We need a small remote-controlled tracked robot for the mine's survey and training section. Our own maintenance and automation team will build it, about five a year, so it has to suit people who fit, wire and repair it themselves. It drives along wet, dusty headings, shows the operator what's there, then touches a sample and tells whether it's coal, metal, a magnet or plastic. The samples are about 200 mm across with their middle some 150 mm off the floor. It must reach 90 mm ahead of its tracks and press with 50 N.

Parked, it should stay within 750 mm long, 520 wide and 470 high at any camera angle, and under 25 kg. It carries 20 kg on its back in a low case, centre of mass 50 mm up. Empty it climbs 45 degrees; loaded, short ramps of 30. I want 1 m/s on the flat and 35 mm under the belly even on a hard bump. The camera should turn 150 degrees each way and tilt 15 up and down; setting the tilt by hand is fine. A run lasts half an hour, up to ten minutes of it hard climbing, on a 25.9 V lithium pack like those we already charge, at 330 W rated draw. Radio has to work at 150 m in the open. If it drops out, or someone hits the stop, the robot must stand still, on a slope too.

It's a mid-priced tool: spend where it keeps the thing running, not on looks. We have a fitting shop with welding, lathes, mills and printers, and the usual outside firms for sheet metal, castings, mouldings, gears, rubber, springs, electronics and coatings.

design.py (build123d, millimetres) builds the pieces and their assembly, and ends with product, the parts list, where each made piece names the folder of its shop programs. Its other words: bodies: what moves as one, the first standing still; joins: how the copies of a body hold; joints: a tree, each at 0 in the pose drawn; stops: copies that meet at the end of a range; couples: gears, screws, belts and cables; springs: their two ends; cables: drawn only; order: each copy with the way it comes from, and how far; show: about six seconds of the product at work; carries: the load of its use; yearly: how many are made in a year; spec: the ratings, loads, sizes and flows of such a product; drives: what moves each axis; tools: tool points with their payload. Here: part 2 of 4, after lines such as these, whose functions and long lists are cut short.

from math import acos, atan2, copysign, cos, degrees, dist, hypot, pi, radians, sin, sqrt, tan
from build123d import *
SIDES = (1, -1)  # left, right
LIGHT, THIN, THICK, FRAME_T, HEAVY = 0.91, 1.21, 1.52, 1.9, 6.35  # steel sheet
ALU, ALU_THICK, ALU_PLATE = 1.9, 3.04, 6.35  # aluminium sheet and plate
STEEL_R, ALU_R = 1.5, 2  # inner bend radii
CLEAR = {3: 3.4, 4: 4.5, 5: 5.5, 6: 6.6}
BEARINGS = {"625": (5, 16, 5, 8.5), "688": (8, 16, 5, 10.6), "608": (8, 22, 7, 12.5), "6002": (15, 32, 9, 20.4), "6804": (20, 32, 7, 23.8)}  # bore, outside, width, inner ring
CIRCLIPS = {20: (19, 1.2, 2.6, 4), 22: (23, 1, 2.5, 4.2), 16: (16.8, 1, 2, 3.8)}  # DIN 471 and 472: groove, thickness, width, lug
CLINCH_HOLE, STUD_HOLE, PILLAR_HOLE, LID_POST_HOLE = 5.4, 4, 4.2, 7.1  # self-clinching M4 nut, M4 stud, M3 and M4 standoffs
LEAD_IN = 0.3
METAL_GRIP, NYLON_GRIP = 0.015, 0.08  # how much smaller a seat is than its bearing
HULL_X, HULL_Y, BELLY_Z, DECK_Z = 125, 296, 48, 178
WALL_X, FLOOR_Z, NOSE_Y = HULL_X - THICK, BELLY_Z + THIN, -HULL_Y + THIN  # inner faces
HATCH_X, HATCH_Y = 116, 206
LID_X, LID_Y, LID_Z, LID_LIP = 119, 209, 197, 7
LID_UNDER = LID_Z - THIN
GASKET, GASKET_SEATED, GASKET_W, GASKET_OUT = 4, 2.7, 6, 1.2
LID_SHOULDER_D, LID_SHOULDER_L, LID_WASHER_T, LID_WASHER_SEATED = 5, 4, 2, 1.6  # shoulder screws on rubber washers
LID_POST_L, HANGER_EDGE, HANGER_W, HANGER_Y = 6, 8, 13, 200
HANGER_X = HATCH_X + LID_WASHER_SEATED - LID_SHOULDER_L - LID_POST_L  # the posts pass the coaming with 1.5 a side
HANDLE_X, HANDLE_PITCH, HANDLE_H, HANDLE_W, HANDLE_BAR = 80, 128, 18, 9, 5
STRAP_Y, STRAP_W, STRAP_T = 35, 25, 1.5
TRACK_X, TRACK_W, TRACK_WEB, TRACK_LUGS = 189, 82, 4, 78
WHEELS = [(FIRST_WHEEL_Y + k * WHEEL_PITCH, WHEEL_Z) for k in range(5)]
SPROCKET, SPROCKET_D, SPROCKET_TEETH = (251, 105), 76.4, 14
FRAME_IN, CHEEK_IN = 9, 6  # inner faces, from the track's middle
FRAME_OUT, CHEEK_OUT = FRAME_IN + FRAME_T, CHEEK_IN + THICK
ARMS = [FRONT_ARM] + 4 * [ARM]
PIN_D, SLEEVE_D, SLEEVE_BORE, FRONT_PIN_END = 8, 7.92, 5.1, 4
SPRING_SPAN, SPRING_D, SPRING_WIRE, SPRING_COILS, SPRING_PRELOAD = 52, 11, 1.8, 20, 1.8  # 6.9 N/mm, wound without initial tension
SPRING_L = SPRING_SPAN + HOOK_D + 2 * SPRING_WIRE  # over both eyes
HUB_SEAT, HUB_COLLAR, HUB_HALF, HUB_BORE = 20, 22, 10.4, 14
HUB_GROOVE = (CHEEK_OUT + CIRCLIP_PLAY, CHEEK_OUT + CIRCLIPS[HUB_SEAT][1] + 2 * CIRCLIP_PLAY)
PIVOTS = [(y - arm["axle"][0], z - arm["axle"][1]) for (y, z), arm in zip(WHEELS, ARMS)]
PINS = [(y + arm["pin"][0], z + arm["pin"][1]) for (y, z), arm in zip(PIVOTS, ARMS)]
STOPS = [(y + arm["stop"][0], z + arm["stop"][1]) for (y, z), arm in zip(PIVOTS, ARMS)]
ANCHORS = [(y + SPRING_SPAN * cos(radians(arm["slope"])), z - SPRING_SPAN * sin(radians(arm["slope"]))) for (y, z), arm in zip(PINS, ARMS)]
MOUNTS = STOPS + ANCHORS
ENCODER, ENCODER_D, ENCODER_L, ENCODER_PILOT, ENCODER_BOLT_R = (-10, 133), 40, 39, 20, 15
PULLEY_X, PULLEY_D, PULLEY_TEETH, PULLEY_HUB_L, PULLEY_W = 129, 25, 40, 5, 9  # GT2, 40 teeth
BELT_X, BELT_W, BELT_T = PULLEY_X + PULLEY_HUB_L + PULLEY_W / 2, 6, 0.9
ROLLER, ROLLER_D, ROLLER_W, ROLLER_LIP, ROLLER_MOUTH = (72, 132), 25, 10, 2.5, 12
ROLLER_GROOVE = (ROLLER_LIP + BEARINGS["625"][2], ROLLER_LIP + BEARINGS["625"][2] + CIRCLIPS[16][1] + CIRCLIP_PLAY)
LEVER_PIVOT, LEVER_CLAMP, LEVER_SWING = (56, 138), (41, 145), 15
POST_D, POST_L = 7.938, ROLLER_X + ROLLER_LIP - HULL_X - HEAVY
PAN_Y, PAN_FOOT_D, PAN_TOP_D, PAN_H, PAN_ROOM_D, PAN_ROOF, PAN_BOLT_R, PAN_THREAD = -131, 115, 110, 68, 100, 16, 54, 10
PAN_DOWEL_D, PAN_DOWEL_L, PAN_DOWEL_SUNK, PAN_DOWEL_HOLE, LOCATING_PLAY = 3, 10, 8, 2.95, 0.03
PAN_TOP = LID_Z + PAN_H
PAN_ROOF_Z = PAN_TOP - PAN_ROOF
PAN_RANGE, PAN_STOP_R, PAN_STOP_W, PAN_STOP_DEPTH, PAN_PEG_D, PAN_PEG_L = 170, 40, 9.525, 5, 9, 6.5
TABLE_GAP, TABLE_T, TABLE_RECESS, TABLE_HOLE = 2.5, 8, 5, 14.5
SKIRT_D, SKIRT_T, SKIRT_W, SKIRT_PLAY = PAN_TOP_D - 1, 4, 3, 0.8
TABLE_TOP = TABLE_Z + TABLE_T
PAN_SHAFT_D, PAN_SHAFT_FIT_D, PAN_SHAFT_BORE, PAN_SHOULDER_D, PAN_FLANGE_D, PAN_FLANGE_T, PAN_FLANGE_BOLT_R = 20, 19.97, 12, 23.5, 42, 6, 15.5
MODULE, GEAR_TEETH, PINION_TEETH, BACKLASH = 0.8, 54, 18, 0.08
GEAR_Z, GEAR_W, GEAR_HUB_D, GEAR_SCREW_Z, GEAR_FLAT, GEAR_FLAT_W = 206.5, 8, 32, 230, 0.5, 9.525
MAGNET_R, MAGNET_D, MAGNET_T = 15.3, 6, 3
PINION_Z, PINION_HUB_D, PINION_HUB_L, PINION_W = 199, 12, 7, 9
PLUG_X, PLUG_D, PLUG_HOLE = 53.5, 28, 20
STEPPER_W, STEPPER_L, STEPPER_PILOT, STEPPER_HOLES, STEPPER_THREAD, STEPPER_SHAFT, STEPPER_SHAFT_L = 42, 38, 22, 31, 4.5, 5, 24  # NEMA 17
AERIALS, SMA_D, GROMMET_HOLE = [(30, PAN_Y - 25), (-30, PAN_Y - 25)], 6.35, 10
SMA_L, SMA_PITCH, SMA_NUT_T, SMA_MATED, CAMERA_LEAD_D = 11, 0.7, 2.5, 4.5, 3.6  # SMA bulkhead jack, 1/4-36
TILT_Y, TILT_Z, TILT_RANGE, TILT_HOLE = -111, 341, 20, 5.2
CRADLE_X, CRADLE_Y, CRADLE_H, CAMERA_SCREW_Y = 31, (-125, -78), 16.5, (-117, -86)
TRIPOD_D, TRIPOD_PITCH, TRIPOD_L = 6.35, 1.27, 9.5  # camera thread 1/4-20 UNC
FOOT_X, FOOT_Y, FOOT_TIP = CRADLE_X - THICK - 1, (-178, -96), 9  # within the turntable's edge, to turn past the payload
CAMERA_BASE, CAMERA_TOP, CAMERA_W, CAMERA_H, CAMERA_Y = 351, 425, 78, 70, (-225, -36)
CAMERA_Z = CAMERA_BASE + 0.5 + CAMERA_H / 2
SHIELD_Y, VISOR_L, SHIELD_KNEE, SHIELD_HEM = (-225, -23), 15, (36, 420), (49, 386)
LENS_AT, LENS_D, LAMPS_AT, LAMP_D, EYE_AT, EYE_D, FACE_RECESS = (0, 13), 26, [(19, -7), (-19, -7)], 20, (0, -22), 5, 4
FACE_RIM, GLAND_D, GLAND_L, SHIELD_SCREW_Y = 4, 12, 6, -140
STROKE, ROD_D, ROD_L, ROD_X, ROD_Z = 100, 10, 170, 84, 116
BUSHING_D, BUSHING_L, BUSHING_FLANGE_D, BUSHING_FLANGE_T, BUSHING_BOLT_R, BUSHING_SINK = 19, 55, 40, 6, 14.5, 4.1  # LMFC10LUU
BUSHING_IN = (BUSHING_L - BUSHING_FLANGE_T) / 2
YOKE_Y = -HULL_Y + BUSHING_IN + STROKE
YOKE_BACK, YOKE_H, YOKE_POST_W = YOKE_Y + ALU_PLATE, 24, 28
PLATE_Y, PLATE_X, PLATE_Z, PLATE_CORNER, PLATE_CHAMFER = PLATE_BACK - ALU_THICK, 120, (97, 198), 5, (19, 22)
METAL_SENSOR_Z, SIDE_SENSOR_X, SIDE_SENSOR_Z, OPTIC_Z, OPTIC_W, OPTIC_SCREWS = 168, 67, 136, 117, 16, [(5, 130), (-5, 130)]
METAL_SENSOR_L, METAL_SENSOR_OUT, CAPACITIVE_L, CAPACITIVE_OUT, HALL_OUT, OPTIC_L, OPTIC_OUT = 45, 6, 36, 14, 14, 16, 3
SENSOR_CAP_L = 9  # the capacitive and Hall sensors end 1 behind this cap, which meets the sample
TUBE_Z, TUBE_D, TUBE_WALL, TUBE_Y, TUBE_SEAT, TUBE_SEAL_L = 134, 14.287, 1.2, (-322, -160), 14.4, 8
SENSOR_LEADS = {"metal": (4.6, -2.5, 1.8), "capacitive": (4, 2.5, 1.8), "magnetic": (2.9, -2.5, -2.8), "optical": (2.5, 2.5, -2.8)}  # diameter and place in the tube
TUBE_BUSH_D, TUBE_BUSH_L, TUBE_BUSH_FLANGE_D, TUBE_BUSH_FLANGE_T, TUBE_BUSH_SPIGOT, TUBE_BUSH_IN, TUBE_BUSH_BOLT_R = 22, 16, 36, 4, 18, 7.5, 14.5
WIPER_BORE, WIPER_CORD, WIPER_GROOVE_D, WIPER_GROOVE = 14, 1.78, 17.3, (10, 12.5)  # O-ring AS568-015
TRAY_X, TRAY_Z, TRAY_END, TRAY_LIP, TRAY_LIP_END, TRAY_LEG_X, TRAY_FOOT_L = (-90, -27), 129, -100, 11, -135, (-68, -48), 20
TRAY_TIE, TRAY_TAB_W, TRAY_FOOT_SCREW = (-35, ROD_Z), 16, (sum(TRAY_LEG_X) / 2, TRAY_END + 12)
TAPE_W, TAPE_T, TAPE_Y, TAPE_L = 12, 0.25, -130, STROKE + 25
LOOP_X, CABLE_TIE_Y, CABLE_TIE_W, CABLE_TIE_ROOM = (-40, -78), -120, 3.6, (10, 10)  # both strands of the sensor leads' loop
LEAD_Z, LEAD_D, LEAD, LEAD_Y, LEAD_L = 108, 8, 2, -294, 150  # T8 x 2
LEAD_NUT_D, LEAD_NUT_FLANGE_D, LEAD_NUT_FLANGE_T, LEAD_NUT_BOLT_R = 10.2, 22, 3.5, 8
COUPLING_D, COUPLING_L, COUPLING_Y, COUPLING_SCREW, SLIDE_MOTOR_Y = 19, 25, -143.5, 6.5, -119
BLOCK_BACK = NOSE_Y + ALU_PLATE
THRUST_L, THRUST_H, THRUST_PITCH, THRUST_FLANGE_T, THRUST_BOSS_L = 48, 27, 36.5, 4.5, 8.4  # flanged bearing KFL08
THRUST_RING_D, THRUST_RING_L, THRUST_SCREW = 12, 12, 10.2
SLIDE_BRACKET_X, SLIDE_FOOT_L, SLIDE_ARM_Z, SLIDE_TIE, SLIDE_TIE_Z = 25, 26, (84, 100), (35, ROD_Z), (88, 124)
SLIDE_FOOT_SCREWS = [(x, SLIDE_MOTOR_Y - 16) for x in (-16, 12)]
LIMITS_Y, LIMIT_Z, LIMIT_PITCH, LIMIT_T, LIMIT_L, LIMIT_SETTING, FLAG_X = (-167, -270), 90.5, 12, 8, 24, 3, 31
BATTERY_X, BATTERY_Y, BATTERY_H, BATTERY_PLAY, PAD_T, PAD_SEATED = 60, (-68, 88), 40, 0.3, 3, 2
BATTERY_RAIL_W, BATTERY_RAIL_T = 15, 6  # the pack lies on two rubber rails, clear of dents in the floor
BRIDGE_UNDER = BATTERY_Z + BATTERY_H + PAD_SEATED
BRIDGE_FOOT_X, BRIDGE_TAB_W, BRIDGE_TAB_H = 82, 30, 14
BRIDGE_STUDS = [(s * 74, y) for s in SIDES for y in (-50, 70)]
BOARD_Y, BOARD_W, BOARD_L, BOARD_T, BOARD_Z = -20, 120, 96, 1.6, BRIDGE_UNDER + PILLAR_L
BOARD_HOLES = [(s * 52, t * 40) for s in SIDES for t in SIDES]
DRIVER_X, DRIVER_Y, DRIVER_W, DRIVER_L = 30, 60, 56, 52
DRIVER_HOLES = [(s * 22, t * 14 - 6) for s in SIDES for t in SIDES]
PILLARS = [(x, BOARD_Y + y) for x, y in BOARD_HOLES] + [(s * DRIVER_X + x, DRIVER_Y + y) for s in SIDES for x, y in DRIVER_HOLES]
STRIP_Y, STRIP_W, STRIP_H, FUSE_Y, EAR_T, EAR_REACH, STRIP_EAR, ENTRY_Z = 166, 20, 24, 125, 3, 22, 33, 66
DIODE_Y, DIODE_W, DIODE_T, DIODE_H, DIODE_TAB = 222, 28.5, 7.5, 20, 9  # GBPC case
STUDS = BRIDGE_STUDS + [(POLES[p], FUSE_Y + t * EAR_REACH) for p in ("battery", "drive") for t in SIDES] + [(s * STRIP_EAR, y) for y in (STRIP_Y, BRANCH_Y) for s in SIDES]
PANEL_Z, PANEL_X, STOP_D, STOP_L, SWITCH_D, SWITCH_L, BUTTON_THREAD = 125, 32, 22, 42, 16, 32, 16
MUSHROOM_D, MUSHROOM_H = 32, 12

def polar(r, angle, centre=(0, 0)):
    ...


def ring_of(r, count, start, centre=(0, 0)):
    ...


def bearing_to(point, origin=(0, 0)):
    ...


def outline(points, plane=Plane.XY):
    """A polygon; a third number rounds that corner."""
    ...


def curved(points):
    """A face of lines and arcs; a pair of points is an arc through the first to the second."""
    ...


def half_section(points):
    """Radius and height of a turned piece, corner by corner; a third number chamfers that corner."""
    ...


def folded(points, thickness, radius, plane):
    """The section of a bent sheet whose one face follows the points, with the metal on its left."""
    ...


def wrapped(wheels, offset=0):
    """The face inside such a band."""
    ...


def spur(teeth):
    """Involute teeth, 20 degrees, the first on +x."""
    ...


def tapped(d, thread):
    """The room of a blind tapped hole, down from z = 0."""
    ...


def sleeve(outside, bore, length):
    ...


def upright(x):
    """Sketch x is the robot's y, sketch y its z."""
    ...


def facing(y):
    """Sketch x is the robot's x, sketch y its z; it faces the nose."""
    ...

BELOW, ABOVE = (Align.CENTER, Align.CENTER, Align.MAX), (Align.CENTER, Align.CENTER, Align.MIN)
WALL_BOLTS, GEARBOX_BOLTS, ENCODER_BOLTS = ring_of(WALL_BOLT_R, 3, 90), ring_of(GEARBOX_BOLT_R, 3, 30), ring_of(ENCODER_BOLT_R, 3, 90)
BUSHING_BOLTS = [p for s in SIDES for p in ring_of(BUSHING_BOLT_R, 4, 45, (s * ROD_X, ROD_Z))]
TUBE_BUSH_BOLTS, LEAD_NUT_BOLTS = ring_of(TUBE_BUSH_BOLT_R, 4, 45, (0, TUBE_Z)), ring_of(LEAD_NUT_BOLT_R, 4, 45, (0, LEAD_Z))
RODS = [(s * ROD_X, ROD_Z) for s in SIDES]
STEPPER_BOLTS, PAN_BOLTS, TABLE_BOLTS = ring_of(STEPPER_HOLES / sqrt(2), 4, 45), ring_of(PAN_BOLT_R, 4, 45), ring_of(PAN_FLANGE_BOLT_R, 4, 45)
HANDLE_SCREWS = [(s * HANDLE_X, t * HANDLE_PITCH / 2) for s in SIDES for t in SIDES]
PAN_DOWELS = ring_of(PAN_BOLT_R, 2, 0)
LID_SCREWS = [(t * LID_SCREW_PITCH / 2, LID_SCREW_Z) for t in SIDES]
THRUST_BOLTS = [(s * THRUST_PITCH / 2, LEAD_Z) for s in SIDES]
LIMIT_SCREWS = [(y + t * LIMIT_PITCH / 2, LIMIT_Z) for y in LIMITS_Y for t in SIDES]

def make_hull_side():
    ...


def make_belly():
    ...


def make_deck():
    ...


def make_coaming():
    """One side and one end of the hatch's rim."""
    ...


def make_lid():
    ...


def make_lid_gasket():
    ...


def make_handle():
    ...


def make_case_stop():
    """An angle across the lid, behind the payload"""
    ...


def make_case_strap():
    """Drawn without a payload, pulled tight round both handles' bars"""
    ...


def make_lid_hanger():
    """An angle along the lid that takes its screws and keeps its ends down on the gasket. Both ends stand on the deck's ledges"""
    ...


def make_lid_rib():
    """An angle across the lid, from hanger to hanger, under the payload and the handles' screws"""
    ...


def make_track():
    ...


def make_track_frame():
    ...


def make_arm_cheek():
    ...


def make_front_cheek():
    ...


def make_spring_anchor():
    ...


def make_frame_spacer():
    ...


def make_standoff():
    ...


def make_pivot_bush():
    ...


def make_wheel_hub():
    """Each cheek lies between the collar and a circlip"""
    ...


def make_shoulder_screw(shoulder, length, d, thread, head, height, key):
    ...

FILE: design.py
# Encoders and their belts


def make_encoder():
    with BuildPart() as encoder:
        revolve(half_section([(0, -ENCODER_L), (ENCODER_D / 2, -ENCODER_L, 1.5), (ENCODER_D / 2, 0, 0.5), (ENCODER_PILOT / 2, 0), (ENCODER_PILOT / 2, 5, 0.5), (3.05, 5), (3.05, -12), (0, -12)]), Axis.Z)
        with Locations(ENCODER_BOLTS):
            Cylinder(1.5, 7, align=BELOW, mode=Mode.SUBTRACT)
    return encoder.part


def make_encoder_shaft():
    with BuildPart() as shaft:
        revolve(half_section([(0, -11.9), (3, -11.9), (3, 20, 0.5), (0, 20)]), Axis.Z)
    return shaft.part


def make_pulley(bore):
    hub, r, top = bore / 2 + 4, PULLEY_D / 2, PULLEY_HUB_L + PULLEY_W
    with BuildPart() as pulley:
        revolve(half_section([(bore / 2, 0), (hub, 0), (hub, PULLEY_HUB_L), (r + 2, PULLEY_HUB_L), (r + 2, PULLEY_HUB_L + 1), (r, PULLEY_HUB_L + 1), (r, top - 1), (r + 2, top - 1), (r + 2, top), (bore / 2, top)]), Axis.Z)
        with Locations((0, 0, PULLEY_HUB_L + 1)), PolarLocations(r - 0.2, PULLEY_TEETH):
            Cylinder(0.55, PULLEY_W - 2, align=ABOVE, mode=Mode.SUBTRACT)
        with BuildSketch(Plane.XZ), Locations((0, PULLEY_HUB_L / 2)):
            Circle(1.5)
        extrude(amount=-hub, mode=Mode.SUBTRACT)
    return pulley.part


def make_encoder_belt():
    r = (PULLEY_D + BELT_T) / 2
    wheels = [(*SPROCKET, r), (*ROLLER, -(ROLLER_D + BELT_T) / 2), (*ENCODER, r)]
    with BuildPart() as belt:
        with BuildSketch():
            add(wrapped(wheels, BELT_T / 2))
            add(wrapped(wheels, -BELT_T / 2), mode=Mode.SUBTRACT)
        extrude(amount=BELT_W / 2, both=True)
    return belt.part


def make_tension_lever():
    r, angle = dist(LEVER_PIVOT, LEVER_CLAMP), bearing_to(LEVER_CLAMP, LEVER_PIVOT)
    slot = [polar(r, angle + t * LEVER_SWING, LEVER_PIVOT) for t in (-1, 0, 1)]
    with BuildPart() as lever:
        with BuildSketch():
            add(wrapped([(*ROLLER, 7.5), (*slot[0], 7), (*slot[2], 7)]))
            SlotArc(Edge.make_three_point_arc(*slot), CLEAR[4], mode=Mode.SUBTRACT)
            for d, place in ((CLEAR[4], LEVER_PIVOT), (5, ROLLER)):
                with Locations(place):
                    Circle(d / 2, mode=Mode.SUBTRACT)
        extrude(amount=HEAVY)
    return lever.part


def make_roller_post():
    with BuildPart() as post:
        revolve(sleeve(POST_D, SLEEVE_BORE, POST_L), Axis.Z)
    return post.part


def make_tension_roller():
    seat, groove, (near, far) = (BEARINGS["625"][1] - NYLON_GRIP) / 2, CIRCLIPS[16][0] / 2, ROLLER_GROOVE
    with BuildPart() as roller:
        revolve(half_section([(ROLLER_MOUTH / 2, 0), (ROLLER_D / 2, 0, 0.5), (ROLLER_D / 2, ROLLER_W, 0.5), (seat, ROLLER_W, LEAD_IN), (seat, far), (groove, far), (groove, near), (seat, near),
                              (seat, ROLLER_LIP), (ROLLER_MOUTH / 2, ROLLER_LIP)]), Axis.Z)
    return roller.part


# Pan unit

PAN_STOP_SWEEP = PAN_RANGE - degrees((PAN_STOP_W - PAN_PEG_D) / 2 / PAN_STOP_R)


def make_pan_housing():
    _, outside, width, _ = BEARINGS["6804"]
    seat, roof = (outside - NYLON_GRIP) / 2, PAN_H - PAN_ROOF
    neck, rebate = SKIRT_D / 2 - SKIRT_W - SKIRT_PLAY, PAN_H + TABLE_GAP - SKIRT_T - SKIRT_PLAY
    with BuildPart() as dowel_hole:
        revolve(half_section([(0, 0), (PAN_DOWEL_HOLE / 2, 0), (PAN_DOWEL_HOLE / 2, PAN_DOWEL_SUNK), (0, PAN_DOWEL_SUNK + 0.3 * PAN_DOWEL_HOLE)]), Axis.Z)
    with BuildPart() as housing:
        revolve(half_section([(PAN_ROOM_D / 2, 0), (PAN_FOOT_D / 2, 0), (PAN_TOP_D / 2, rebate), (neck, rebate), (neck, PAN_H, 0.5), (seat, PAN_H, 0.5), (seat, PAN_H - width),
                              (outside / 2 - 2, PAN_H - width), (outside / 2 - 2, roof + width), (seat, roof + width), (seat, roof, 0.5), (PAN_ROOM_D / 2, roof)]), Axis.Z)
        with BuildSketch(Plane.XY.offset(PAN_H)):  # the turntable's stop peg runs here
            SlotArc(Edge.make_three_point_arc(*(polar(PAN_STOP_R, -90 + t * PAN_STOP_SWEEP) for t in (-1, 0, 1))), PAN_STOP_W)
        extrude(amount=-PAN_STOP_DEPTH, mode=Mode.SUBTRACT)
        with Locations([Pos(x, y) * Rot(180, 0, 0) for x, y in PAN_BOLTS]):
            add(tapped(3, PAN_THREAD), mode=Mode.SUBTRACT)
        with Locations(PAN_DOWELS):
            add(dowel_hole, mode=Mode.SUBTRACT)
        with Locations(Location(Plane((PLUG_X, 0, GEAR_SCREW_Z - LID_Z), z_dir=(1, 0, 0)))):  # the key reaches the gear's set screw here
            Cylinder(PLUG_D / 2 + 1, 6, align=ABOVE, mode=Mode.SUBTRACT)
            Cylinder(PLUG_HOLE / 2, 8, align=BELOW, mode=Mode.SUBTRACT)
    return housing.part


def make_access_plug():
    with BuildPart() as plug:
        revolve(half_section([(0, 1.5), (PLUG_HOLE / 2 - 2, 1.5), (PLUG_HOLE / 2 - 2, -5), (PLUG_HOLE / 2, -5, 0.8), (PLUG_HOLE / 2, 0), (PLUG_D / 2, 0), (PLUG_D / 2, 3.5, 1.5), (0, 3.5)]), Axis.Z)
    return plug.part


def make_pan_seal():
    """A labyrinth: this black skirt turns with the turntable and hangs over the housing's neck without touching it."""
    with BuildPart() as seal:
        with BuildSketch():
            Circle(SKIRT_D / 2)
            Circle(SKIRT_D / 2 - SKIRT_W, mode=Mode.SUBTRACT)
        extrude(amount=SKIRT_T)
    return seal.part


def make_turntable():
    recess = PAN_FLANGE_D / 2 + 0.05
    with BuildPart() as table:
        revolve(half_section([(recess, 0, 0.5), (PAN_TOP_D / 2, 0, 0.5), (PAN_TOP_D / 2, TABLE_T, 1.5), (TABLE_HOLE / 2, TABLE_T), (TABLE_HOLE / 2, TABLE_RECESS), (recess, TABLE_RECESS)]), Axis.Z)
        with Locations(TABLE_BOLTS):
            Hole(CLEAR[3] / 2)
        with Locations((0, -PAN_STOP_R)):
            Hole(SLEEVE_BORE / 2)
    return table.part


def make_pan_peg():
    """Bolted through turntable and camera foot, it keeps a hand from twisting off the camera's lead."""
    with BuildPart() as peg:
        revolve(sleeve(PAN_PEG_D, 5, PAN_PEG_L), Axis.Z)  # M5 through
    return peg.part


def make_pan_shaft():
    """Its shoulder is at z = 0."""
    bore, seat, fit, foot, top = PAN_SHAFT_BORE / 2, PAN_SHAFT_D / 2, PAN_SHAFT_FIT_D / 2, GEAR_Z - PAN_TOP, TABLE_GAP + TABLE_RECESS
    with BuildPart() as shaft:
        revolve(half_section([(bore, foot, 0.5), (fit, foot, 0.5), (fit, -PAN_ROOF - 1), (seat, -PAN_ROOF), (seat, 0), (PAN_SHOULDER_D / 2, 0), (PAN_SHOULDER_D / 2, top - PAN_FLANGE_T),
                              (PAN_FLANGE_D / 2, top - PAN_FLANGE_T, 0.5), (PAN_FLANGE_D / 2, top, 0.5), (bore, top, 0.5)]), Axis.Z)
        with Locations([(x, y, top) for x, y in TABLE_BOLTS]):
            Cylinder(1.5, PAN_FLANGE_T, align=BELOW, mode=Mode.SUBTRACT)
        with Locations((seat - GEAR_FLAT, 0, GEAR_SCREW_Z - PAN_TOP)):  # flat for the set screw
            Box(2, PAN_SHAFT_D, GEAR_FLAT_W, align=(Align.MIN, Align.CENTER, Align.CENTER), mode=Mode.SUBTRACT)
    return shaft.part


def make_pan_gear():
    """Its long hub holds the lower bearing's inner ring."""
    bore, top = PAN_SHAFT_D / 2, PAN_ROOF_Z - GEAR_Z
    with BuildPart() as gear:
        extrude(spur(GEAR_TEETH), GEAR_W)
        revolve(half_section([(0, GEAR_W), (GEAR_HUB_D / 2, GEAR_W), (GEAR_HUB_D / 2, top - 2, 0.5), (PAN_SHOULDER_D / 2, top - 2), (PAN_SHOULDER_D / 2, top), (0, top)]), Axis.Z)
        revolve(half_section([(0, 0), (bore + 0.5, 0), (bore, 0.5), (bore, top - 0.5), (bore + 0.5, top), (0, top)]), Axis.Z, mode=Mode.SUBTRACT)
        with BuildSketch(Plane.YZ), Locations((0, GEAR_SCREW_Z - GEAR_Z)):
            Circle(2)
        extrude(amount=GEAR_HUB_D, mode=Mode.SUBTRACT)
        with Locations((0, -MAGNET_R)):  # the home magnet's seat
            Cylinder(MAGNET_D / 2 + 0.05, MAGNET_T, align=ABOVE, mode=Mode.SUBTRACT)
    return gear.part


def make_pan_pinion():
    with BuildPart() as pinion:
        extrude(spur(PINION_TEETH), PINION_W)
        Cylinder(PINION_HUB_D / 2, PINION_HUB_L, align=BELOW)
        chamfer(pinion.edges().sort_by(Axis.Z)[0], LEAD_IN)
        Hole(STEPPER_SHAFT / 2 + 0.01)
        with BuildSketch(Plane.YZ), Locations((0, -PINION_HUB_L / 2)):
            Circle(1.5)
        extrude(amount=PINION_HUB_D, mode=Mode.SUBTRACT)
    return pinion.part


def make_stepper():
    with BuildPart() as stepper:
        for top, length, corner in ((0, 8, 4), (-8, STEPPER_L - 17, 6), (9 - STEPPER_L, 9, 4)):
            with BuildSketch(Plane.XY.offset(top)) as block:
                Rectangle(STEPPER_W, STEPPER_W)
                chamfer(block.vertices(), corner)
            extrude(amount=-length)
        Cylinder(STEPPER_PILOT / 2, 2, align=ABOVE)
        with Locations((0, STEPPER_W / 2, 4.5 - STEPPER_L)):  # socket
            Box(16, 10, 7)
        with Locations((0, 0, -20)):
            Cylinder(STEPPER_SHAFT / 2 + 0.05, 22, align=ABOVE, mode=Mode.SUBTRACT)
        with Locations(STEPPER_BOLTS):
            Cylinder(1.5, STEPPER_THREAD, align=BELOW, mode=Mode.SUBTRACT)
    return stepper.part


def make_stepper_shaft():
    r = STEPPER_SHAFT / 2
    with BuildPart() as shaft:
        revolve(half_section([(0, -19.9), (r, -19.9), (r, STEPPER_SHAFT_L, LEAD_IN), (0, STEPPER_SHAFT_L)]), Axis.Z)
        with Locations((r - 0.5, 0, 4)):  # flat
            Box(1, STEPPER_SHAFT, STEPPER_SHAFT_L, align=(Align.MIN, Align.CENTER, Align.MIN), mode=Mode.SUBTRACT)
    return shaft.part


def make_grommet(bore, sheet):
    hole = GROMMET_HOLE / 2
    with BuildPart() as grommet:
        revolve(half_section([(bore / 2, -sheet - 1.5), (7, -sheet - 1.5, 0.8), (7, -sheet), (hole, -sheet), (hole, 0), (7, 0), (7, 1.5, 0.8), (bore / 2, 1.5)]), Axis.Z)
    return grommet.part


def make_radio():
    """A module that is clamped to the lid by the nut on its SMA jack."""
    with BuildPart() as radio:
        Box(22, 8, 32, align=BELOW)
        Cylinder(SMA_D / 2, SMA_L, align=ABOVE)
    return radio.part


def make_aerial():
    with BuildPart() as aerial:
        revolve(half_section([(SMA_D / 2, 0), (4.8, 0), (4.8, 10), (4, 11), (3.5, 40, 1.5), (0, 40), (0, SMA_MATED), (SMA_D / 2, SMA_MATED)]), Axis.Z)
    return aerial.part


# Camera


def make_camera_foot():
    (front, rear), knee, tilt = FOOT_Y, TABLE_TOP + 5, radians(TILT_RANGE)
    top = TILT_Z + (CAMERA_BASE - THICK - TILT_Z - FOOT_TIP * sin(tilt)) / cos(tilt)  # the cradle stops on these corners
    with BuildPart() as foot:
        extrude(folded([(-FOOT_X, knee), (-FOOT_X, TABLE_TOP), (FOOT_X, TABLE_TOP), (FOOT_X, knee)], THICK, STEEL_R, facing(rear)), rear - front)
        with BuildSketch(upright(FOOT_X), upright(THICK - FOOT_X)):
            Polygon((front, knee), (rear, knee), (TILT_Y + FOOT_TIP, top), (TILT_Y - FOOT_TIP, top), align=None)
            with Locations((TILT_Y, TILT_Z)):
                Circle(TILT_HOLE / 2, mode=Mode.SUBTRACT)
        extrude(amount=-THICK)
        with BuildSketch(Plane.XY.offset(TABLE_TOP)), Locations((0, PAN_Y)):
            Circle(GROMMET_HOLE / 2)
            with Locations(TABLE_BOLTS):
                Circle(CLEAR[3] / 2)
        extrude(amount=THICK, mode=Mode.SUBTRACT)
        with Locations((0, PAN_Y - PAN_STOP_R, TABLE_TOP + THICK)):
            Hole(TILT_HOLE / 2, THICK)
    return foot.part


def make_camera_cradle():
    (front, rear), hem = CRADLE_Y, CAMERA_BASE - CRADLE_H
    with BuildPart() as cradle:
        extrude(folded([(CRADLE_X, hem), (CRADLE_X, CAMERA_BASE), (-CRADLE_X, CAMERA_BASE), (-CRADLE_X, hem)], THICK, STEEL_R, facing(rear)), rear - front)
        fillet(cradle.edges().filter_by(Axis.X).group_by(Axis.Z)[0], 2)
        with Locations((0, TILT_Y, TILT_Z)):
            Cylinder(TILT_HOLE / 2, 2 * CRADLE_X, rotation=(0, 90, 0), mode=Mode.SUBTRACT)
        with Locations([(0, y, CAMERA_BASE) for y in CAMERA_SCREW_Y]):
            Hole(TRIPOD_D / 2 + 0.25, THICK)
    return cradle.part


def make_camera():
    front, rear = CAMERA_Y
    with BuildPart() as camera:
        for y, length, shrink in ((rear, 5, 3), (rear - 5, rear - front - 21, 0.6), (front + 16, 1, 1.4), (front + 15, 15, 0)):  # back cap, barrel, seam, front ring
            with BuildSketch(facing(y)), Locations((0, CAMERA_Z)):
                Ellipse(CAMERA_W / 2 - shrink, CAMERA_H / 2 - shrink)
            extrude(amount=length)
        fillet(camera.faces().sort_by(Axis.Y)[0].edges(), 3)
        with BuildSketch(facing(front)), Locations((0, CAMERA_Z)):  # seam round the face plate
            Ellipse(CAMERA_W / 2 - FACE_RIM, CAMERA_H / 2 - FACE_RIM)
            Ellipse(CAMERA_W / 2 - FACE_RIM - 1, CAMERA_H / 2 - FACE_RIM - 1, mode=Mode.SUBTRACT)
        extrude(amount=-1, mode=Mode.SUBTRACT)
        with BuildSketch(facing(rear)), Locations((0, CAMERA_Z)):  # the lead's gland
            RegularPolygon(GLAND_D / 2, 6, major_radius=False)
        extrude(amount=-GLAND_L)
        with Locations((0, sum(CRADLE_Y) / 2, CAMERA_BASE)):  # mounting pad
            Box(30, 64, 8, align=ABOVE)
        with Locations((0, (front + rear) / 2, CAMERA_Z + CAMERA_H / 2 - 3)):  # the shield's rail
            Box(12, 140, CAMERA_TOP - 1.5 - CAMERA_Z - CAMERA_H / 2 + 3, align=ABOVE)
        add(make_camera_shield(), mode=Mode.SUBTRACT)
        with BuildSketch(facing(front)), Locations((0, CAMERA_Z)):
            for d, places in ((LENS_D, [LENS_AT]), (LAMP_D, LAMPS_AT), (EYE_D, [EYE_AT])):
                with Locations(places):
                    Circle(d / 2)
        extrude(amount=-FACE_RECESS, mode=Mode.SUBTRACT)
        with Locations([(0, y, CAMERA_BASE) for y in CAMERA_SCREW_Y]):
            Cylinder(TRIPOD_D / 2, TRIPOD_L, align=ABOVE, mode=Mode.SUBTRACT)
    return camera.part


def hood(y, thickness, proud):
    left = [(SHIELD_HEM[0] + proud, SHIELD_HEM[1]), (SHIELD_KNEE[0] + proud, SHIELD_KNEE[1] + proud / 2)]
    return folded(left + [(0, CAMERA_TOP)] + [(-x, z) for x, z in left[::-1]], thickness, 3, facing(y))


def make_camera_shield():
    with BuildPart() as shield:
        extrude(hood(SHIELD_Y[1], 1.5, 0), SHIELD_Y[1] - SHIELD_Y[0])
        with Locations((0, SHIELD_SCREW_Y, CAMERA_TOP - 1)):  # the screw that holds it on its rail
            Cone(4.5, 3.5, 2.5, align=ABOVE)
        with Locations((0, SHIELD_SCREW_Y, CAMERA_TOP + 1.5)):
            Box(1, 9, 1, align=BELOW, mode=Mode.SUBTRACT)
    return shield.part


def make_camera_visor():
    with BuildPart() as visor:
        extrude(hood(SHIELD_Y[0], 3.5, 1), VISOR_L)
    return visor.part


def make_camera_glass(d):
    """A bezel round a domed glass."""
    r = d / 2
    with BuildPart() as glass:
        with BuildSketch(Plane.XZ):
            add(curved([(0, 0), (r, 0), (r, FACE_RECESS), (0.85 * r, FACE_RECESS), (0.62 * r, 2), ((0.32 * r, 2 + 0.09 * r), (0, 2 + 0.12 * r))]))
        revolve(axis=Axis.Z)
    return glass.part


# Sensor slide


def make_sensor_plate():
    (low, high), (across, up) = PLATE_Z, PLATE_CHAMFER
    left = [(PLATE_X - across, low, PLATE_CORNER), (PLATE_X, low + up, PLATE_CORNER), (PLATE_X, high, PLATE_CORNER)]
    with BuildPart() as plate:
        with BuildSketch():
            add(outline(left + [(-x, *rest) for x, *rest in left[::-1]]))
            for d, places in ((30.5, [(0, METAL_SENSOR_Z)]), (18.4, [(SIDE_SENSOR_X, SIDE_SENSOR_Z)]), (8.4, [(-SIDE_SENSOR_X, SIDE_SENSOR_Z)]), (CLEAR[4], RODS), (CLEAR[3], OPTIC_SCREWS)):
                with Locations(places):
                    Circle(d / 2, mode=Mode.SUBTRACT)
            with Locations((0, OPTIC_Z)):
                Rectangle(OPTIC_W + 0.4, OPTIC_W + 0.4, mode=Mode.SUBTRACT)
        extrude(amount=ALU_THICK)
    return plate.part


NOSE_BLOCK_BORES = [(BUSHING_D + 0.05, p) for p in RODS] + [(TUBE_BUSH_SPIGOT + 0.1, (0, TUBE_Z))]
NOSE_BLOCK_THREADS = [(4, p) for p in BUSHING_BOLTS + THRUST_BOLTS + [SLIDE_TIE, TRAY_TIE]] + [(3, p) for p in TUBE_BUSH_BOLTS]


def make_nose_block():
    """Keeps the bushings parallel, takes their screws, and takes the lead screw's thrust through its bearing"""
    lobe, bar = BUSHING_FLANGE_D / 2 + 1, 8
    with BuildPart() as block:
        with BuildSketch() as shape:
            with Locations(RODS):
                Circle(lobe)
            with Locations((0, ROD_Z)):
                Rectangle(2 * ROD_X, 2 * bar)
            add(outline([(s * SLIDE_BRACKET_X, z, 6) for s, z in ((1, LEAD_Z - 14), (1, TUBE_Z + 17), (-1, TUBE_Z + 17), (-1, LEAD_Z - 14))]))
            fillet([v for v in shape.vertices() if abs(abs(v.Y - ROD_Z) - bar) < 0.01], 5)
            for d, place in NOSE_BLOCK_BORES + NOSE_BLOCK_THREADS + [(LEAD_D + 2, (0, LEAD_Z))]:
                with Locations(place):
                    Circle(d / 2, mode=Mode.SUBTRACT)
        extrude(amount=ALU_PLATE)
    return block.part


YOKE_TOP, YOKE_UNDER = TUBE_Z + YOKE_POST_W / 2, ROD_Z - YOKE_H / 2


def make_yoke():
    with BuildPart() as yoke:
        with BuildSketch():
            with Locations((0, ROD_Z)):
                SlotCenterToCenter(2 * ROD_X, YOKE_H)
                with GridLocations(ROD_X + 14, 0, 2, 1):
                    SlotOverall(44, 10, mode=Mode.SUBTRACT)
            with Locations((0, (LEAD_Z + TUBE_Z) / 2)):
                SlotCenterToCenter(TUBE_Z - LEAD_Z, YOKE_POST_W, rotation=90)
            for d, places in ((CLEAR[4], RODS), (TUBE_SEAT, [(0, TUBE_Z)]), (LEAD_NUT_D + 0.3, [(0, LEAD_Z)]), (3, LEAD_NUT_BOLTS)):
                with Locations(places):
                    Circle(d / 2, mode=Mode.SUBTRACT)
        extrude(amount=ALU_PLATE)
        with BuildSketch(facing(TUBE_Z)), Locations((0, ALU_PLATE / 2)):  # the tube's set screw
            Circle(1.5)
        extrude(amount=-YOKE_POST_W, mode=Mode.SUBTRACT)
        with BuildSketch(facing(ROD_Z)), Locations((FLAG_X, ALU_PLATE / 2)):  # the limit switches sense this screw's steel head
            Circle(1.5)
        extrude(amount=YOKE_H, mode=Mode.SUBTRACT)
    return yoke.part


def make_lead_tube():
    with BuildPart() as tube:
        with BuildSketch():
            Circle(TUBE_D / 2)
            Circle(TUBE_D / 2 - TUBE_WALL, mode=Mode.SUBTRACT)
        extrude(amount=TUBE_Y[1] - TUBE_Y[0])
        chamfer(tube.edges().filter_by(GeomType.CIRCLE), 0.5)
    return tube.part


def make_tube_seal():
    with BuildPart() as seal:
        revolve(sleeve(TUBE_D - 2 * TUBE_WALL, 0, TUBE_SEAL_L), Axis.Z)
        for d, x, z in SENSOR_LEADS.values():
            with Locations((-x, z)):
                Hole(d / 2)
    return seal.part


def make_tube_bush():
    bore, groove, (near, far) = TUBE_D / 2 + 0.15, WIPER_GROOVE_D / 2, WIPER_GROOVE
    with BuildPart() as bush:
        revolve(half_section([(bore, -TUBE_BUSH_IN), (TUBE_BUSH_SPIGOT / 2, -TUBE_BUSH_IN, 0.5), (TUBE_BUSH_SPIGOT / 2, 0), (TUBE_BUSH_FLANGE_D / 2, 0), (TUBE_BUSH_FLANGE_D / 2, TUBE_BUSH_FLANGE_T, 0.5),
                              (TUBE_BUSH_D / 2, TUBE_BUSH_FLANGE_T), (TUBE_BUSH_D / 2, TUBE_BUSH_L, 1), (bore, TUBE_BUSH_L, 0.5), (bore, far), (groove, far), (groove, near), (bore, near)]), Axis.Z)
        with Locations(ring_of(TUBE_BUSH_BOLT_R, 4, 45)):
            Hole(CLEAR[3] / 2)
    return bush.part


def make_tube_wiper():
    with BuildPart() as wiper:
        Torus((WIPER_BORE + WIPER_CORD) / 2, WIPER_CORD / 2)
    return wiper.part

def make_cable_tray():
    """The sensor leads' loop rolls on this shelf, above the yoke and beside the lead screw"""
    (outer, inner), (leg_from, leg_to), top, corner = TRAY_X, TRAY_LEG_X, TRAY_Z + THIN, THIN + STEEL_R + 1
    front, rear = BLOCK_BACK + corner, TRAY_END - corner
    with BuildPart() as tray:
        with BuildSketch(Plane.XY.offset(TRAY_Z)):
            add(outline([(outer + corner, front), (inner, front), (inner, rear, 3), (outer + corner, rear, 3)]))
            with Locations((LOOP_X[1], CABLE_TIE_Y)), GridLocations(CABLE_TIE_ROOM[0] + 1, 0, 2, 1):
                Rectangle(2, CABLE_TIE_W + 1, mode=Mode.SUBTRACT)
        extrude(amount=THIN)
        extrude(folded([(outer, top + TRAY_LIP), (outer, TRAY_Z), (outer + corner, TRAY_Z)], THIN, STEEL_R, facing(TRAY_LIP_END)), TRAY_LIP_END - front)
        extrude(folded([(front, top), (BLOCK_BACK, top), (BLOCK_BACK, TRAY_TIE[1] - TRAY_TAB_W / 2)], THIN, STEEL_R, upright(inner - TRAY_TAB_W)), TRAY_TAB_W)
        extrude(folded([(rear, TRAY_Z), (TRAY_END - THIN, TRAY_Z), (TRAY_END - THIN, FLOOR_Z), (TRAY_END + TRAY_FOOT_L, FLOOR_Z)], THIN, STEEL_R, upright(leg_from)), leg_to - leg_from)
        with BuildSketch(facing(BLOCK_BACK + THIN)), Locations(TRAY_TIE):
            Circle(CLEAR[4] / 2)
        extrude(amount=THIN, mode=Mode.SUBTRACT)
        with Locations((*TRAY_FOOT_SCREW, FLOOR_Z)):
            Cylinder(CLINCH_HOLE / 2, THIN, align=ABOVE, mode=Mode.SUBTRACT)
    return tray.part


def make_edge_strip():
    """Tape folded round the tray's inner edge, along which the sensor leads slide"""
    leg = (TAPE_W - THIN) / 2
    with BuildPart() as tape:
        with BuildSketch(Plane.XZ):
            add(outline([(-leg, -TAPE_T), (TAPE_T, -TAPE_T, TAPE_T), (TAPE_T, THIN + TAPE_T, TAPE_T), (-leg, THIN + TAPE_T)]))
            Rectangle(leg, THIN, align=(Align.MAX, Align.MIN), mode=Mode.SUBTRACT)
        extrude(amount=TAPE_L)
    return tape.part


def make_cable_tie():
    width, height = CABLE_TIE_ROOM
    with BuildPart() as tie:
        with BuildSketch(), Locations((0, height / 2)):
            RectangleRounded(width + 2, height + 2, 1.4)
            RectangleRounded(width, height, 0.4, mode=Mode.SUBTRACT)
        extrude(amount=CABLE_TIE_W / 2, both=True)
    return tie.part


def make_slide_bracket():
    """Holds the stepper. Its side arm is tied to the nose block and carries the limit switches, and the step in it stops the yoke"""
    half, back, corner, (under, top), (tie_low, tie_high) = SLIDE_BRACKET_X, SLIDE_MOTOR_Y, ALU + ALU_R, SLIDE_ARM_Z, SLIDE_TIE_Z
    arm_low, arm_high, root, front, riser = FLOOR_Z + 7, top + 14, back - 16, BLOCK_BACK + corner + 1, YOKE_Y - STROKE - 1.5
    with BuildPart() as bracket:
        extrude(folded([(back - SLIDE_FOOT_L, FLOOR_Z), (back, FLOOR_Z), (back, LEAD_Z + STEPPER_W / 2)], ALU, ALU_R, upright(-half)), 2 * half - corner)
        extrude(folded([(half + ALU, root), (half + ALU, back), (0, back)], ALU, ALU_R, Plane.XY.offset(arm_low)), arm_high - arm_low)
        extrude(folded([(SLIDE_TIE[0] + 7, BLOCK_BACK + ALU), (half + ALU, BLOCK_BACK + ALU), (half + ALU, front)], ALU, ALU_R, Plane.XY.offset(tie_low)), tie_high - tie_low)
        with BuildSketch(upright(half)):
            add(outline([(root, arm_low), (root, arm_high), (YOKE_BACK, arm_high, 2), (YOKE_BACK, top), (riser, top, 2), (riser, tie_high, 2), (front, tie_high), (front, tie_low), (front + 4, under, 2)]))
            with Locations(LIMIT_SCREWS):
                SlotCenterToCenter(LIMIT_SETTING, CLEAR[3], mode=Mode.SUBTRACT)
        extrude(amount=ALU)
        with BuildSketch(facing(back)), Locations((0, LEAD_Z)):
            Circle(STEPPER_PILOT / 2 + 0.1)
            with Locations(STEPPER_BOLTS):
                Circle(CLEAR[3] / 2)
        with BuildSketch(facing(BLOCK_BACK + ALU)), Locations(SLIDE_TIE):
            Circle(CLEAR[4] / 2)
        extrude(amount=ALU, mode=Mode.SUBTRACT)
        with Locations([(x, y, FLOOR_Z) for x, y in SLIDE_FOOT_SCREWS]):
            Cylinder(CLINCH_HOLE / 2, ALU, align=ABOVE, mode=Mode.SUBTRACT)
    return bracket.part


def make_thrust_housing():
    ear = (THRUST_L - THRUST_PITCH) / 2
    with BuildPart() as housing:
        extrude(wrapped([(THRUST_PITCH / 2, 0, ear), (0, 0, THRUST_H / 2), (-THRUST_PITCH / 2, 0, ear), (0, 0, THRUST_H / 2)]), THRUST_FLANGE_T)
        Cylinder(THRUST_H / 2 - 1, THRUST_BOSS_L, align=ABOVE)
        Hole(THRUST_RING_D / 2 + 0.1)
        with GridLocations(THRUST_PITCH, 0, 2, 1):
            Hole(2.5)
    return housing.part


def make_thrust_ring():
    with BuildPart() as ring:
        revolve(half_section([(LEAD_D / 2, 1), (THRUST_RING_D / 2, 1), (THRUST_RING_D / 2, THRUST_RING_L), (LEAD_D / 2, THRUST_RING_L)]), Axis.Z)
        with Locations((0, 0, THRUST_SCREW)), PolarLocations(THRUST_RING_D / 2, 2, angular_range=180):
            Cylinder(1.5, THRUST_RING_D / 2, rotation=(0, 90, 0), mode=Mode.SUBTRACT)
    return ring.part


def make_bushing():
    r, flange, bore = BUSHING_D / 2, BUSHING_FLANGE_D / 2, ROD_D / 2 + 0.02
    out = BUSHING_L - BUSHING_IN
    with BuildPart() as bushing:
        revolve(half_section([(bore, -BUSHING_IN), (r, -BUSHING_IN, 0.5), (r, 0), (flange, 0), (flange, BUSHING_FLANGE_T, 0.5), (r, BUSHING_FLANGE_T), (r, out, 0.5), (bore, out, 0.5)]), Axis.Z)
        with Locations([(x, y, BUSHING_FLANGE_T) for x, y in ring_of(BUSHING_BOLT_R, 4, 45)]):
            CounterBoreHole(CLEAR[4] / 2, 3.75, BUSHING_SINK, BUSHING_FLANGE_T)
    return bushing.part


def make_guide_rod():
    with BuildPart() as rod:
        revolve(half_section([(0, 10), (2, 10), (2, 0), (ROD_D / 2, 0, 0.5), (ROD_D / 2, ROD_L, 0.5), (2, ROD_L), (2, ROD_L - 10), (0, ROD_L - 10)]), Axis.Z)
    return rod.part


def make_lead_screw():
    with BuildPart() as screw:
        revolve(sleeve(LEAD_D, 0, LEAD_L), Axis.Z)
    return screw.part


def make_lead_nut():
    with BuildPart() as nut:
        Cylinder(LEAD_NUT_FLANGE_D / 2, LEAD_NUT_FLANGE_T, align=ABOVE)
        Cylinder(LEAD_NUT_D / 2, 10, align=BELOW)
        Hole(LEAD_D / 2 + 0.05)
        with PolarLocations(LEAD_NUT_BOLT_R, 4, 45):
            Hole(CLEAR[3] / 2)
    return nut.part


def make_coupling():
    """The motor's end is at +z."""
    half = COUPLING_L / 2
    with BuildPart() as coupling:
        revolve(half_section([(LEAD_D / 2, -half), (COUPLING_D / 2, -half, 0.5), (COUPLING_D / 2, half, 0.5), (STEPPER_SHAFT / 2, half), (STEPPER_SHAFT / 2, -0.5), (LEAD_D / 2, -0.5)]), Axis.Z)
        with BuildSketch(Plane.XZ), GridLocations(0, 2 * COUPLING_SCREW, 1, 2):
            Circle(2)
        extrude(amount=-COUPLING_D, mode=Mode.SUBTRACT)
    return coupling.part


def make_limit_switch():
    with BuildPart() as switch:
        with BuildSketch():
            with Locations((0, 2)):
                RectangleRounded(LIMIT_L, 15, 1)
            with GridLocations(LIMIT_PITCH, 0, 2, 1):
                Circle(1.6, mode=Mode.SUBTRACT)
        extrude(amount=LIMIT_T)
    return switch.part


def make_barrel(d, length):
    """A threaded sensor, its face on z = 0."""
    with BuildPart() as barrel:
        Cylinder(d / 2, length, align=BELOW)
        chamfer(barrel.edges().filter_by(GeomType.CIRCLE), 0.6)
    return barrel.part


def make_sensor_cap():
    with BuildPart() as cap:
        Cylinder(13.5, SENSOR_CAP_L, align=ABOVE)
        fillet(cap.edges().sort_by(Axis.Z)[-1], 1.5)
    return cap.part


def make_optical_sensor():
    """z = 0 is the face of its lug, which lies on the plate's back."""
    with BuildPart() as sensor:
        with Locations((0, 0, ALU_THICK + OPTIC_OUT)):
            Box(OPTIC_W, OPTIC_W, OPTIC_L, align=BELOW)
            with GridLocations(7, 0, 2, 1):
                Cylinder(2.5, 1, align=BELOW, mode=Mode.SUBTRACT)
        Box(OPTIC_W + 2, 17, 3.5, align=(Align.CENTER, Align.MIN, Align.MAX))
        with Locations([(x, z - OPTIC_Z) for x, z in OPTIC_SCREWS]):
            Hole(1.5)
    return sensor.part


# Electrics


def make_battery():
    with BuildPart() as battery:
        Box(2 * BATTERY_X, BATTERY_Y[1] - BATTERY_Y[0], BATTERY_H, align=ABOVE)
        fillet(battery.edges().filter_by(Axis.Y), 4)
    return battery.part


def make_battery_pad():
    with BuildPart() as pad:
        with BuildSketch():
            RectangleRounded(80, 140, 3)
        extrude(amount=PAD_T)
    return pad.part


def make_battery_rail():
    with BuildPart() as rail:
        with BuildSketch():
            RectangleRounded(BATTERY_RAIL_W, BATTERY_Y[1] - BATTERY_Y[0], 3)
        extrude(amount=BATTERY_RAIL_T)
    return rail.part


def make_battery_bridge():
    """Holds the battery down and carries the boards."""
    leg, front, rear = BATTERY_X + BATTERY_PLAY, BATTERY_Y[0] - BATTERY_PLAY, BATTERY_Y[1] + BATTERY_PLAY
    left, tab = [(leg, BRIDGE_UNDER), (leg, FLOOR_Z), (BRIDGE_FOOT_X, FLOOR_Z)], BRIDGE_UNDER + ALU - BRIDGE_TAB_H
    with BuildPart() as bridge:
        extrude(folded([(-x, z) for x, z in left[::-1]] + left, ALU, ALU_R, facing(rear - ALU_R - 1)), rear - front - 2 * ALU_R - 2)
        extrude(folded([(front, tab), (front, BRIDGE_UNDER), (rear, BRIDGE_UNDER), (rear, tab)], ALU, ALU_R, Plane.YZ), BRIDGE_TAB_W / 2, both=True)
        with Locations([(x, y, FLOOR_Z) for x, y in BRIDGE_STUDS]):
            Cylinder(CLEAR[5] / 2, ALU, align=ABOVE, mode=Mode.SUBTRACT)
        with Locations([(x, y, BRIDGE_UNDER) for x, y in PILLARS]):
            Cylinder(PILLAR_HOLE / 2, ALU, align=ABOVE, mode=Mode.SUBTRACT)
        with BuildSketch(Plane.YZ), Locations((sum(BATTERY_Y) / 2, (FLOOR_Z + BRIDGE_UNDER + ALU) / 2)), GridLocations(50, 0, 3, 1):  # air for the battery
            RectangleRounded(40, 18, 5)
        extrude(amount=BRIDGE_FOOT_X, both=True, mode=Mode.SUBTRACT)
        with BuildSketch(Plane.XY.offset(BRIDGE_UNDER)), Locations((0, BOARD_Y)), GridLocations(48, 0, 2, 1):
            RectangleRounded(38, 70, 5)
        extrude(amount=ALU, mode=Mode.SUBTRACT)
    return bridge.part


def make_controller_board():
    with BuildPart() as board:
        with BuildSketch():
            Rectangle(BOARD_W, BOARD_L)
            with Locations(BOARD_HOLES):
                Circle(1.6, mode=Mode.SUBTRACT)
        extrude(amount=BOARD_T)
    return board.part


def make_motor_driver():
    with BuildPart() as driver:
        Box(DRIVER_W, DRIVER_L, BOARD_T, align=ABOVE)
        with Locations((0, -1, BOARD_T)):  # heat sink
            Box(32, 26, 4, align=ABOVE)
            with GridLocations(5, 0, 7, 1):
                Box(2, 26, 18, align=ABOVE)
        with Locations((0, DRIVER_L / 2 - 5, BOARD_T)):  # supply and motor terminals
            Box(48, 10, 13, align=ABOVE)
        with Locations((0, 5 - DRIVER_L / 2, BOARD_T)), GridLocations(18, 0, 2, 1):  # keyed sockets for encoder and commands
            Box(13, 6, 7, align=ABOVE)
        with Locations(DRIVER_HOLES):
            Hole(1.6)
    return driver.part


def make_block(width, length, height, ear):
    """An electric part that stands on two ears, ear to each side along y."""
    with BuildPart() as block:
        with BuildSketch():
            SlotCenterToCenter(2 * ear, 11, rotation=90)
            with GridLocations(0, 2 * ear, 1, 2):
                Circle(CLEAR[4] / 2, mode=Mode.SUBTRACT)
        extrude(amount=EAR_T)
        Box(width, length, height, align=ABOVE)
        chamfer(block.faces().sort_by(Axis.Z)[-1].edges(), 1)
    return block.part


def make_button(d, length):
    """A flat panel button in its bezel."""
    r = d / 2
    with BuildPart() as button:
        revolve(half_section([(0, -length), (r - 1.5, -length), (r - 1.5, -BUTTON_THREAD), (r, -BUTTON_THREAD), (r, 0), (r + 1.5, 0), (r + 1.5, 2, 0.8), (r - 2, 2), (r - 2, 1.5), (0, 1.5)]), Axis.Z)
    return button.part


def make_stop_button():
    """Its head stands 10 behind the tracks for a palm or foot, so backing into a wall stops the robot too"""
    r, head = STOP_D / 2, MUSHROOM_D / 2
    with BuildPart() as button:
        revolve(half_section([(0, -STOP_L), (r - 1.5, -STOP_L), (r - 1.5, -BUTTON_THREAD), (r, -BUTTON_THREAD), (r, 0), (r + 2, 0), (r + 2, 2, 0.8), (r - 3, 2),
                              (r - 3, MUSHROOM_H / 2), (head, MUSHROOM_H / 2, 0.5), (head, MUSHROOM_H), (0, MUSHROOM_H)]), Axis.Z)
        fillet(button.edges().sort_by(Axis.Z)[-1], 4)
    return button.part


def make_diode_block():
    with BuildPart() as block:
        with BuildSketch():
            RectangleRounded(DIODE_W, DIODE_W, 3)
            Circle(2.5, mode=Mode.SUBTRACT)
        extrude(amount=DIODE_T)
        with GridLocations(2 * DIODE_TAB, 2 * DIODE_TAB, 2, 2):
            Box(0.8, 6.3, DIODE_H, align=ABOVE)
    return block.part


def make_jack():
    with BuildPart() as jack:
        revolve(half_section([(0, -13), (3.25, -13), (3.25, -8), (4, -8), (4, 0), (5, 0), (5, 2), (2.8, 2), (2.8, -7), (1, -7), (1, 0), (0, 0)]), Axis.Z)
    return jack.part


def make_socket_cap():
    """Its skirt is 3 % under the jack's collar, and its hollow plug fills the mouth; it is pulled off for charging"""
    with BuildPart() as cap:
        revolve(half_section([(0, 2), (1.2, 2), (1.2, -6), (2.8, -6, 0.5), (2.8, 2), (4.85, 2), (4.85, 0), (6.5, 0), (6.5, 4, 1), (0, 4)]), Axis.Z)
    return cap.part


# Standard parts

KEY_SIZE = {3: 2.5, 4: 3, 5: 4, 6: 5}


def make_cap_screw(d, length):
    head = {3: 5.5, 4: 7, 5: 8.5, 6: 10}[d] / 2
    with BuildPart() as screw:
        revolve(half_section([(0, -length), (d / 2, -length, min(0.12 * d, 0.6)), (d / 2, 0), (head, 0), (head, d, 0.1 * d), (0, d)]), Axis.Z)
        with BuildSketch(Plane.XY.offset(d)):
            RegularPolygon(KEY_SIZE[d] / 2, 6, major_radius=False)
        extrude(amount=-0.55 * d, mode=Mode.SUBTRACT)
    return screw.part


def make_button_screw(d, length):
    head, height = 0.95 * d, 0.55 * d
    with BuildPart() as screw:
        revolve(half_section([(0, -length), (d / 2, -length, 0.12 * d), (d / 2, 0), (head, 0), (head, 0.15 * height), (0.75 * head, 0.65 * height), (0.42 * head, height), (0, height)]), Axis.Z)
        with BuildSketch(Plane.XY.offset(height)):
            RegularPolygon((d + 1) / 4, 6, major_radius=False)
        extrude(amount=-0.6 * height, mode=Mode.SUBTRACT)
    return screw.part


def make_set_screw(d, length):
    with BuildPart() as screw:
        revolve(half_section([(0, -length), (d / 2, -length, 0.12 * d), (d / 2, 0), (0, 0)]), Axis.Z)
        with BuildSketch():
            RegularPolygon(d / 4, 6, major_radius=False)
        extrude(amount=-0.4 * length, mode=Mode.SUBTRACT)
    return screw.part


def make_nut(d, flats, height, collar=0):
    with BuildPart() as nut:
        with BuildSketch():
            RegularPolygon(flats / 2, 6, major_radius=False)
        extrude(amount=height)
        revolve(half_section([(0, 0), (flats / 2, 0), (0.6 * flats, 0.06 * flats), (0.6 * flats, height - 0.06 * flats), (flats / 2, height), (0, height)]), Axis.Z, mode=Mode.INTERSECT)
        if collar:
            Cylinder(0.46 * flats, height + collar, align=ABOVE)
        Hole(d / 2)
    return nut.part


def make_lock_nut(d):
    return make_nut(d, *{3: (5.5, 2.4, 1.6), 4: (7, 3.2, 1.8), 5: (8, 4.7, 1.5), 6: (10, 5.2, 1.8)}[d])


def make_ring(outside, bore, length):
    with BuildPart() as ring:
        Cylinder(outside / 2, length, align=ABOVE)
        if bore:
            Hole(bore / 2)
    return ring.part


def make_roll_pin(d, length):
    with BuildPart() as pin:
        revolve(sleeve(d, 0.6 * d, length), Axis.Z)
    return pin.part


def make_circlip(size):
    groove, thickness, width, lug = CIRCLIPS[size]
    r, way = groove / 2, copysign(1, size - groove)
    eye = r + way * (lug / 2 + 0.1)
    with BuildPart() as clip:
        with BuildSketch():
            Circle(max(r, r + way * width))
            Circle(min(r, r + way * width), mode=Mode.SUBTRACT)
            with Locations([polar(eye, t * degrees((lug / 2 + 1) / eye)) for t in SIDES]):
                Circle(lug / 2 - 0.1)
                Circle(0.85, mode=Mode.SUBTRACT)
            Rectangle(size, 3, align=(Align.MIN, Align.CENTER), mode=Mode.SUBTRACT)
        extrude(amount=thickness)
    return clip.part


def make_clinch_nut():
    with BuildPart() as nut:
        Cylinder(3.95, 2, align=ABOVE)
        Cylinder(CLINCH_HOLE / 2, 0.9, align=BELOW)
        Hole(2)
    return nut.part


def make_inner_ring(size):
    bore, _, width, ring = BEARINGS[size]
    return make_ring(ring, bore, width)


def make_outer_ring(size):
    _, outside, width, ring = BEARINGS[size]
    with BuildPart() as outer:
        revolve(sleeve(outside, ring + 0.4, width), Axis.Z)
    return outer.part


# Placing


def pointing(point, way, x=None):
    return Location(Plane(point, x_dir=x, z_dir=way))


def outward(side, x, place):
    """At (y, z), x from the middle on that side, its axis pointing away from the hull and its y up."""
    return pointing((side * x, *place), (side, 0, 0), (0, side, 0))


def inward(side, x, place):
    return pointing((side * x, *place), (-side, 0, 0), (0, -side, 0))


def both(way, x, places):
    return [way(side, x, place) for side in SIDES for place in places]


def paired(off, places):
    """Outer and inner copy, off to each side of a track's middle and pointing away from it."""
    return [way(side, TRACK_X + t * off, place) for side in SIDES for place in places for way, t in ((outward, 1), (inward, -1))]


def flat(side, x, thickness=0, place=(0, 0)):
    """A flat piece that stands lengthwise, from x to x + thickness on that side."""
    return pointing((x if side > 0 else -x - thickness, *place), (1, 0, 0), (0, 1, 0))


def ahead(y, places=((0, 0),)):
    return [pointing((x, y, z), (0, -1, 0), (1, 0, 0)) for x, z in places]


def astern(y, places):
    return [pointing((x, y, z), (0, 1, 0), (-1, 0, 0)) for x, z in places]


def up(z, places):
    return [Pos(x, y, z) for x, y in places]


def down(z, places):
    return [Pos(x, y, z) * Rot(180, 0, 0) for x, y in places]


def copies(piece, places):
    return [place * piece for place in places]


def spring_ends(side, k):
    slope = -ARMS[k]["slope"]
    return [(side * TRACK_X, *polar(s, slope, PINS[k])) for s in ((SPRING_SPAN - SPRING_L) / 2, (SPRING_SPAN + SPRING_L) / 2)]


STATIONS = [(side, k) for side in SIDES for k in range(5)]
PAN, HOME, BATTERY = [(0, PAN_Y)], [(0, PAN_Y - MAGNET_R)], (0, sum(BATTERY_Y) / 2)
METAL, CAPACITIVE, MAGNETIC = [(0, METAL_SENSOR_Z)], [(SIDE_SENSOR_X, SIDE_SENSOR_Z)], [(-SIDE_SENSOR_X, SIDE_SENSOR_Z)]
LEAD_AT, TILT, TURNED = [(0, LEAD_Z)], [(TILT_Y, TILT_Z)], Rot(0, 0, 90)
LIMIT_X = SLIDE_BRACKET_X + ALU

if __name__ == "__main__":
    assembly = Compound(children=[
        make_belly(),  # Belly-1
        *copies(make_hull_side(), [flat(s, WALL_X, THICK) for s in SIDES]),  # Hull side
        make_deck(),  # Deck-1
        *copies(make_coaming(), [Pos(0, 0, DECK_Z) * Rot(0, 0, a) for a in (0, 180)]),  # Coaming
        *copies(make_ring(STUD_HOLE, 0, 10), up(BELLY_Z, STUDS)),  # Stud
        *copies(make_lock_nut(4), up(FLOOR_Z + ALU, STUDS[:4]) + up(FLOOR_Z + EAR_T, STUDS[4:])),  # Stud nut
        *copies(make_lid_hanger(), [Rot(0, 0, a) for a in (0, 180)]),  # Lid hanger
        *copies(make_lid_rib(), [Rot(0, 0, a) for a in (0, 180)]),  # Lid rib
        *copies(make_ring(LID_POST_HOLE, 4, LID_POST_L), both(outward, HANGER_X, LID_SCREWS)),  # Lid post
        *copies(make_ring(9, LID_SHOULDER_D, LID_WASHER_T), both(outward, HATCH_X, LID_SCREWS)),  # Lid washer
        *copies(make_shoulder_screw(LID_SHOULDER_D, LID_SHOULDER_L, 4, LID_POST_L, 9, 2.5, 2.5), both(outward, HATCH_X + LID_WASHER_SEATED, LID_SCREWS)),  # Lid screw
        Pos(0, 0, LID_Z) * make_lid(),  # Lid-1
        Pos(0, 0, LID_UNDER - GASKET) * make_lid_gasket(),  # Lid gasket-1
        *copies(make_handle(), up(LID_Z, [(s * HANDLE_X, 0) for s in SIDES])),  # Handle
        *copies(make_button_screw(4, 10), down(LID_UNDER - LIGHT, HANDLE_SCREWS)),  # Handle screw
        Pos(0, 0, LID_Z) * make_case_stop(),  # Case stop-1
        *copies(make_case_strap(), up(LID_Z + HANDLE_H - HANDLE_BAR / 2, [(0, -t * STRAP_Y) for t in SIDES])),  # Case strap

        *copies(make_track(), [flat(s, TRACK_X) for s in SIDES]),  # Track
        *copies(make_standoff(), both(outward, HULL_X, MOUNTS)),  # Standoff
        *copies(make_cap_screw(5, 10), both(inward, WALL_X, MOUNTS)),  # Standoff screw
        *copies(make_track_frame(), [flat(s, TRACK_X + x, FRAME_T) for s in SIDES for x in (FRAME_IN, -FRAME_OUT)]),  # Track frame
        *copies(make_cap_screw(5, 30), both(outward, TRACK_X + FRAME_OUT, MOUNTS)),  # Frame screw
        *copies(make_frame_spacer(), both(outward, TRACK_X - FRAME_IN, STOPS) + both(outward, TRACK_X - FRAME_IN, PIVOTS)),  # Frame spacer
        *copies(make_spring_anchor(), both(outward, TRACK_X, ANCHORS)),  # Spring anchor
        *copies(make_cap_screw(5, 30), both(outward, TRACK_X + FRAME_OUT, PIVOTS)),  # Pivot screw
        *copies(make_lock_nut(5), both(inward, TRACK_X - FRAME_OUT, PIVOTS)),  # Pivot nut
        *copies(make_front_cheek(), [flat(s, TRACK_X + x, THICK, PIVOTS[0]) for s in SIDES for x in (CHEEK_IN, -CHEEK_OUT)]),  # Front cheek
        *copies(make_arm_cheek(), [flat(s, TRACK_X + x, THICK, p) for s in SIDES for p in PIVOTS[1:] for x in (CHEEK_IN, -CHEEK_OUT)]),  # Arm cheek
        *copies(make_pivot_bush(), both(outward, TRACK_X, PIVOTS)),  # Pivot bush
        *copies(make_wheel_hub(), both(outward, TRACK_X, WHEELS)),  # Wheel hub
        *copies(make_circlip(HUB_SEAT), paired(HUB_GROOVE[0], WHEELS)),  # Hub circlip
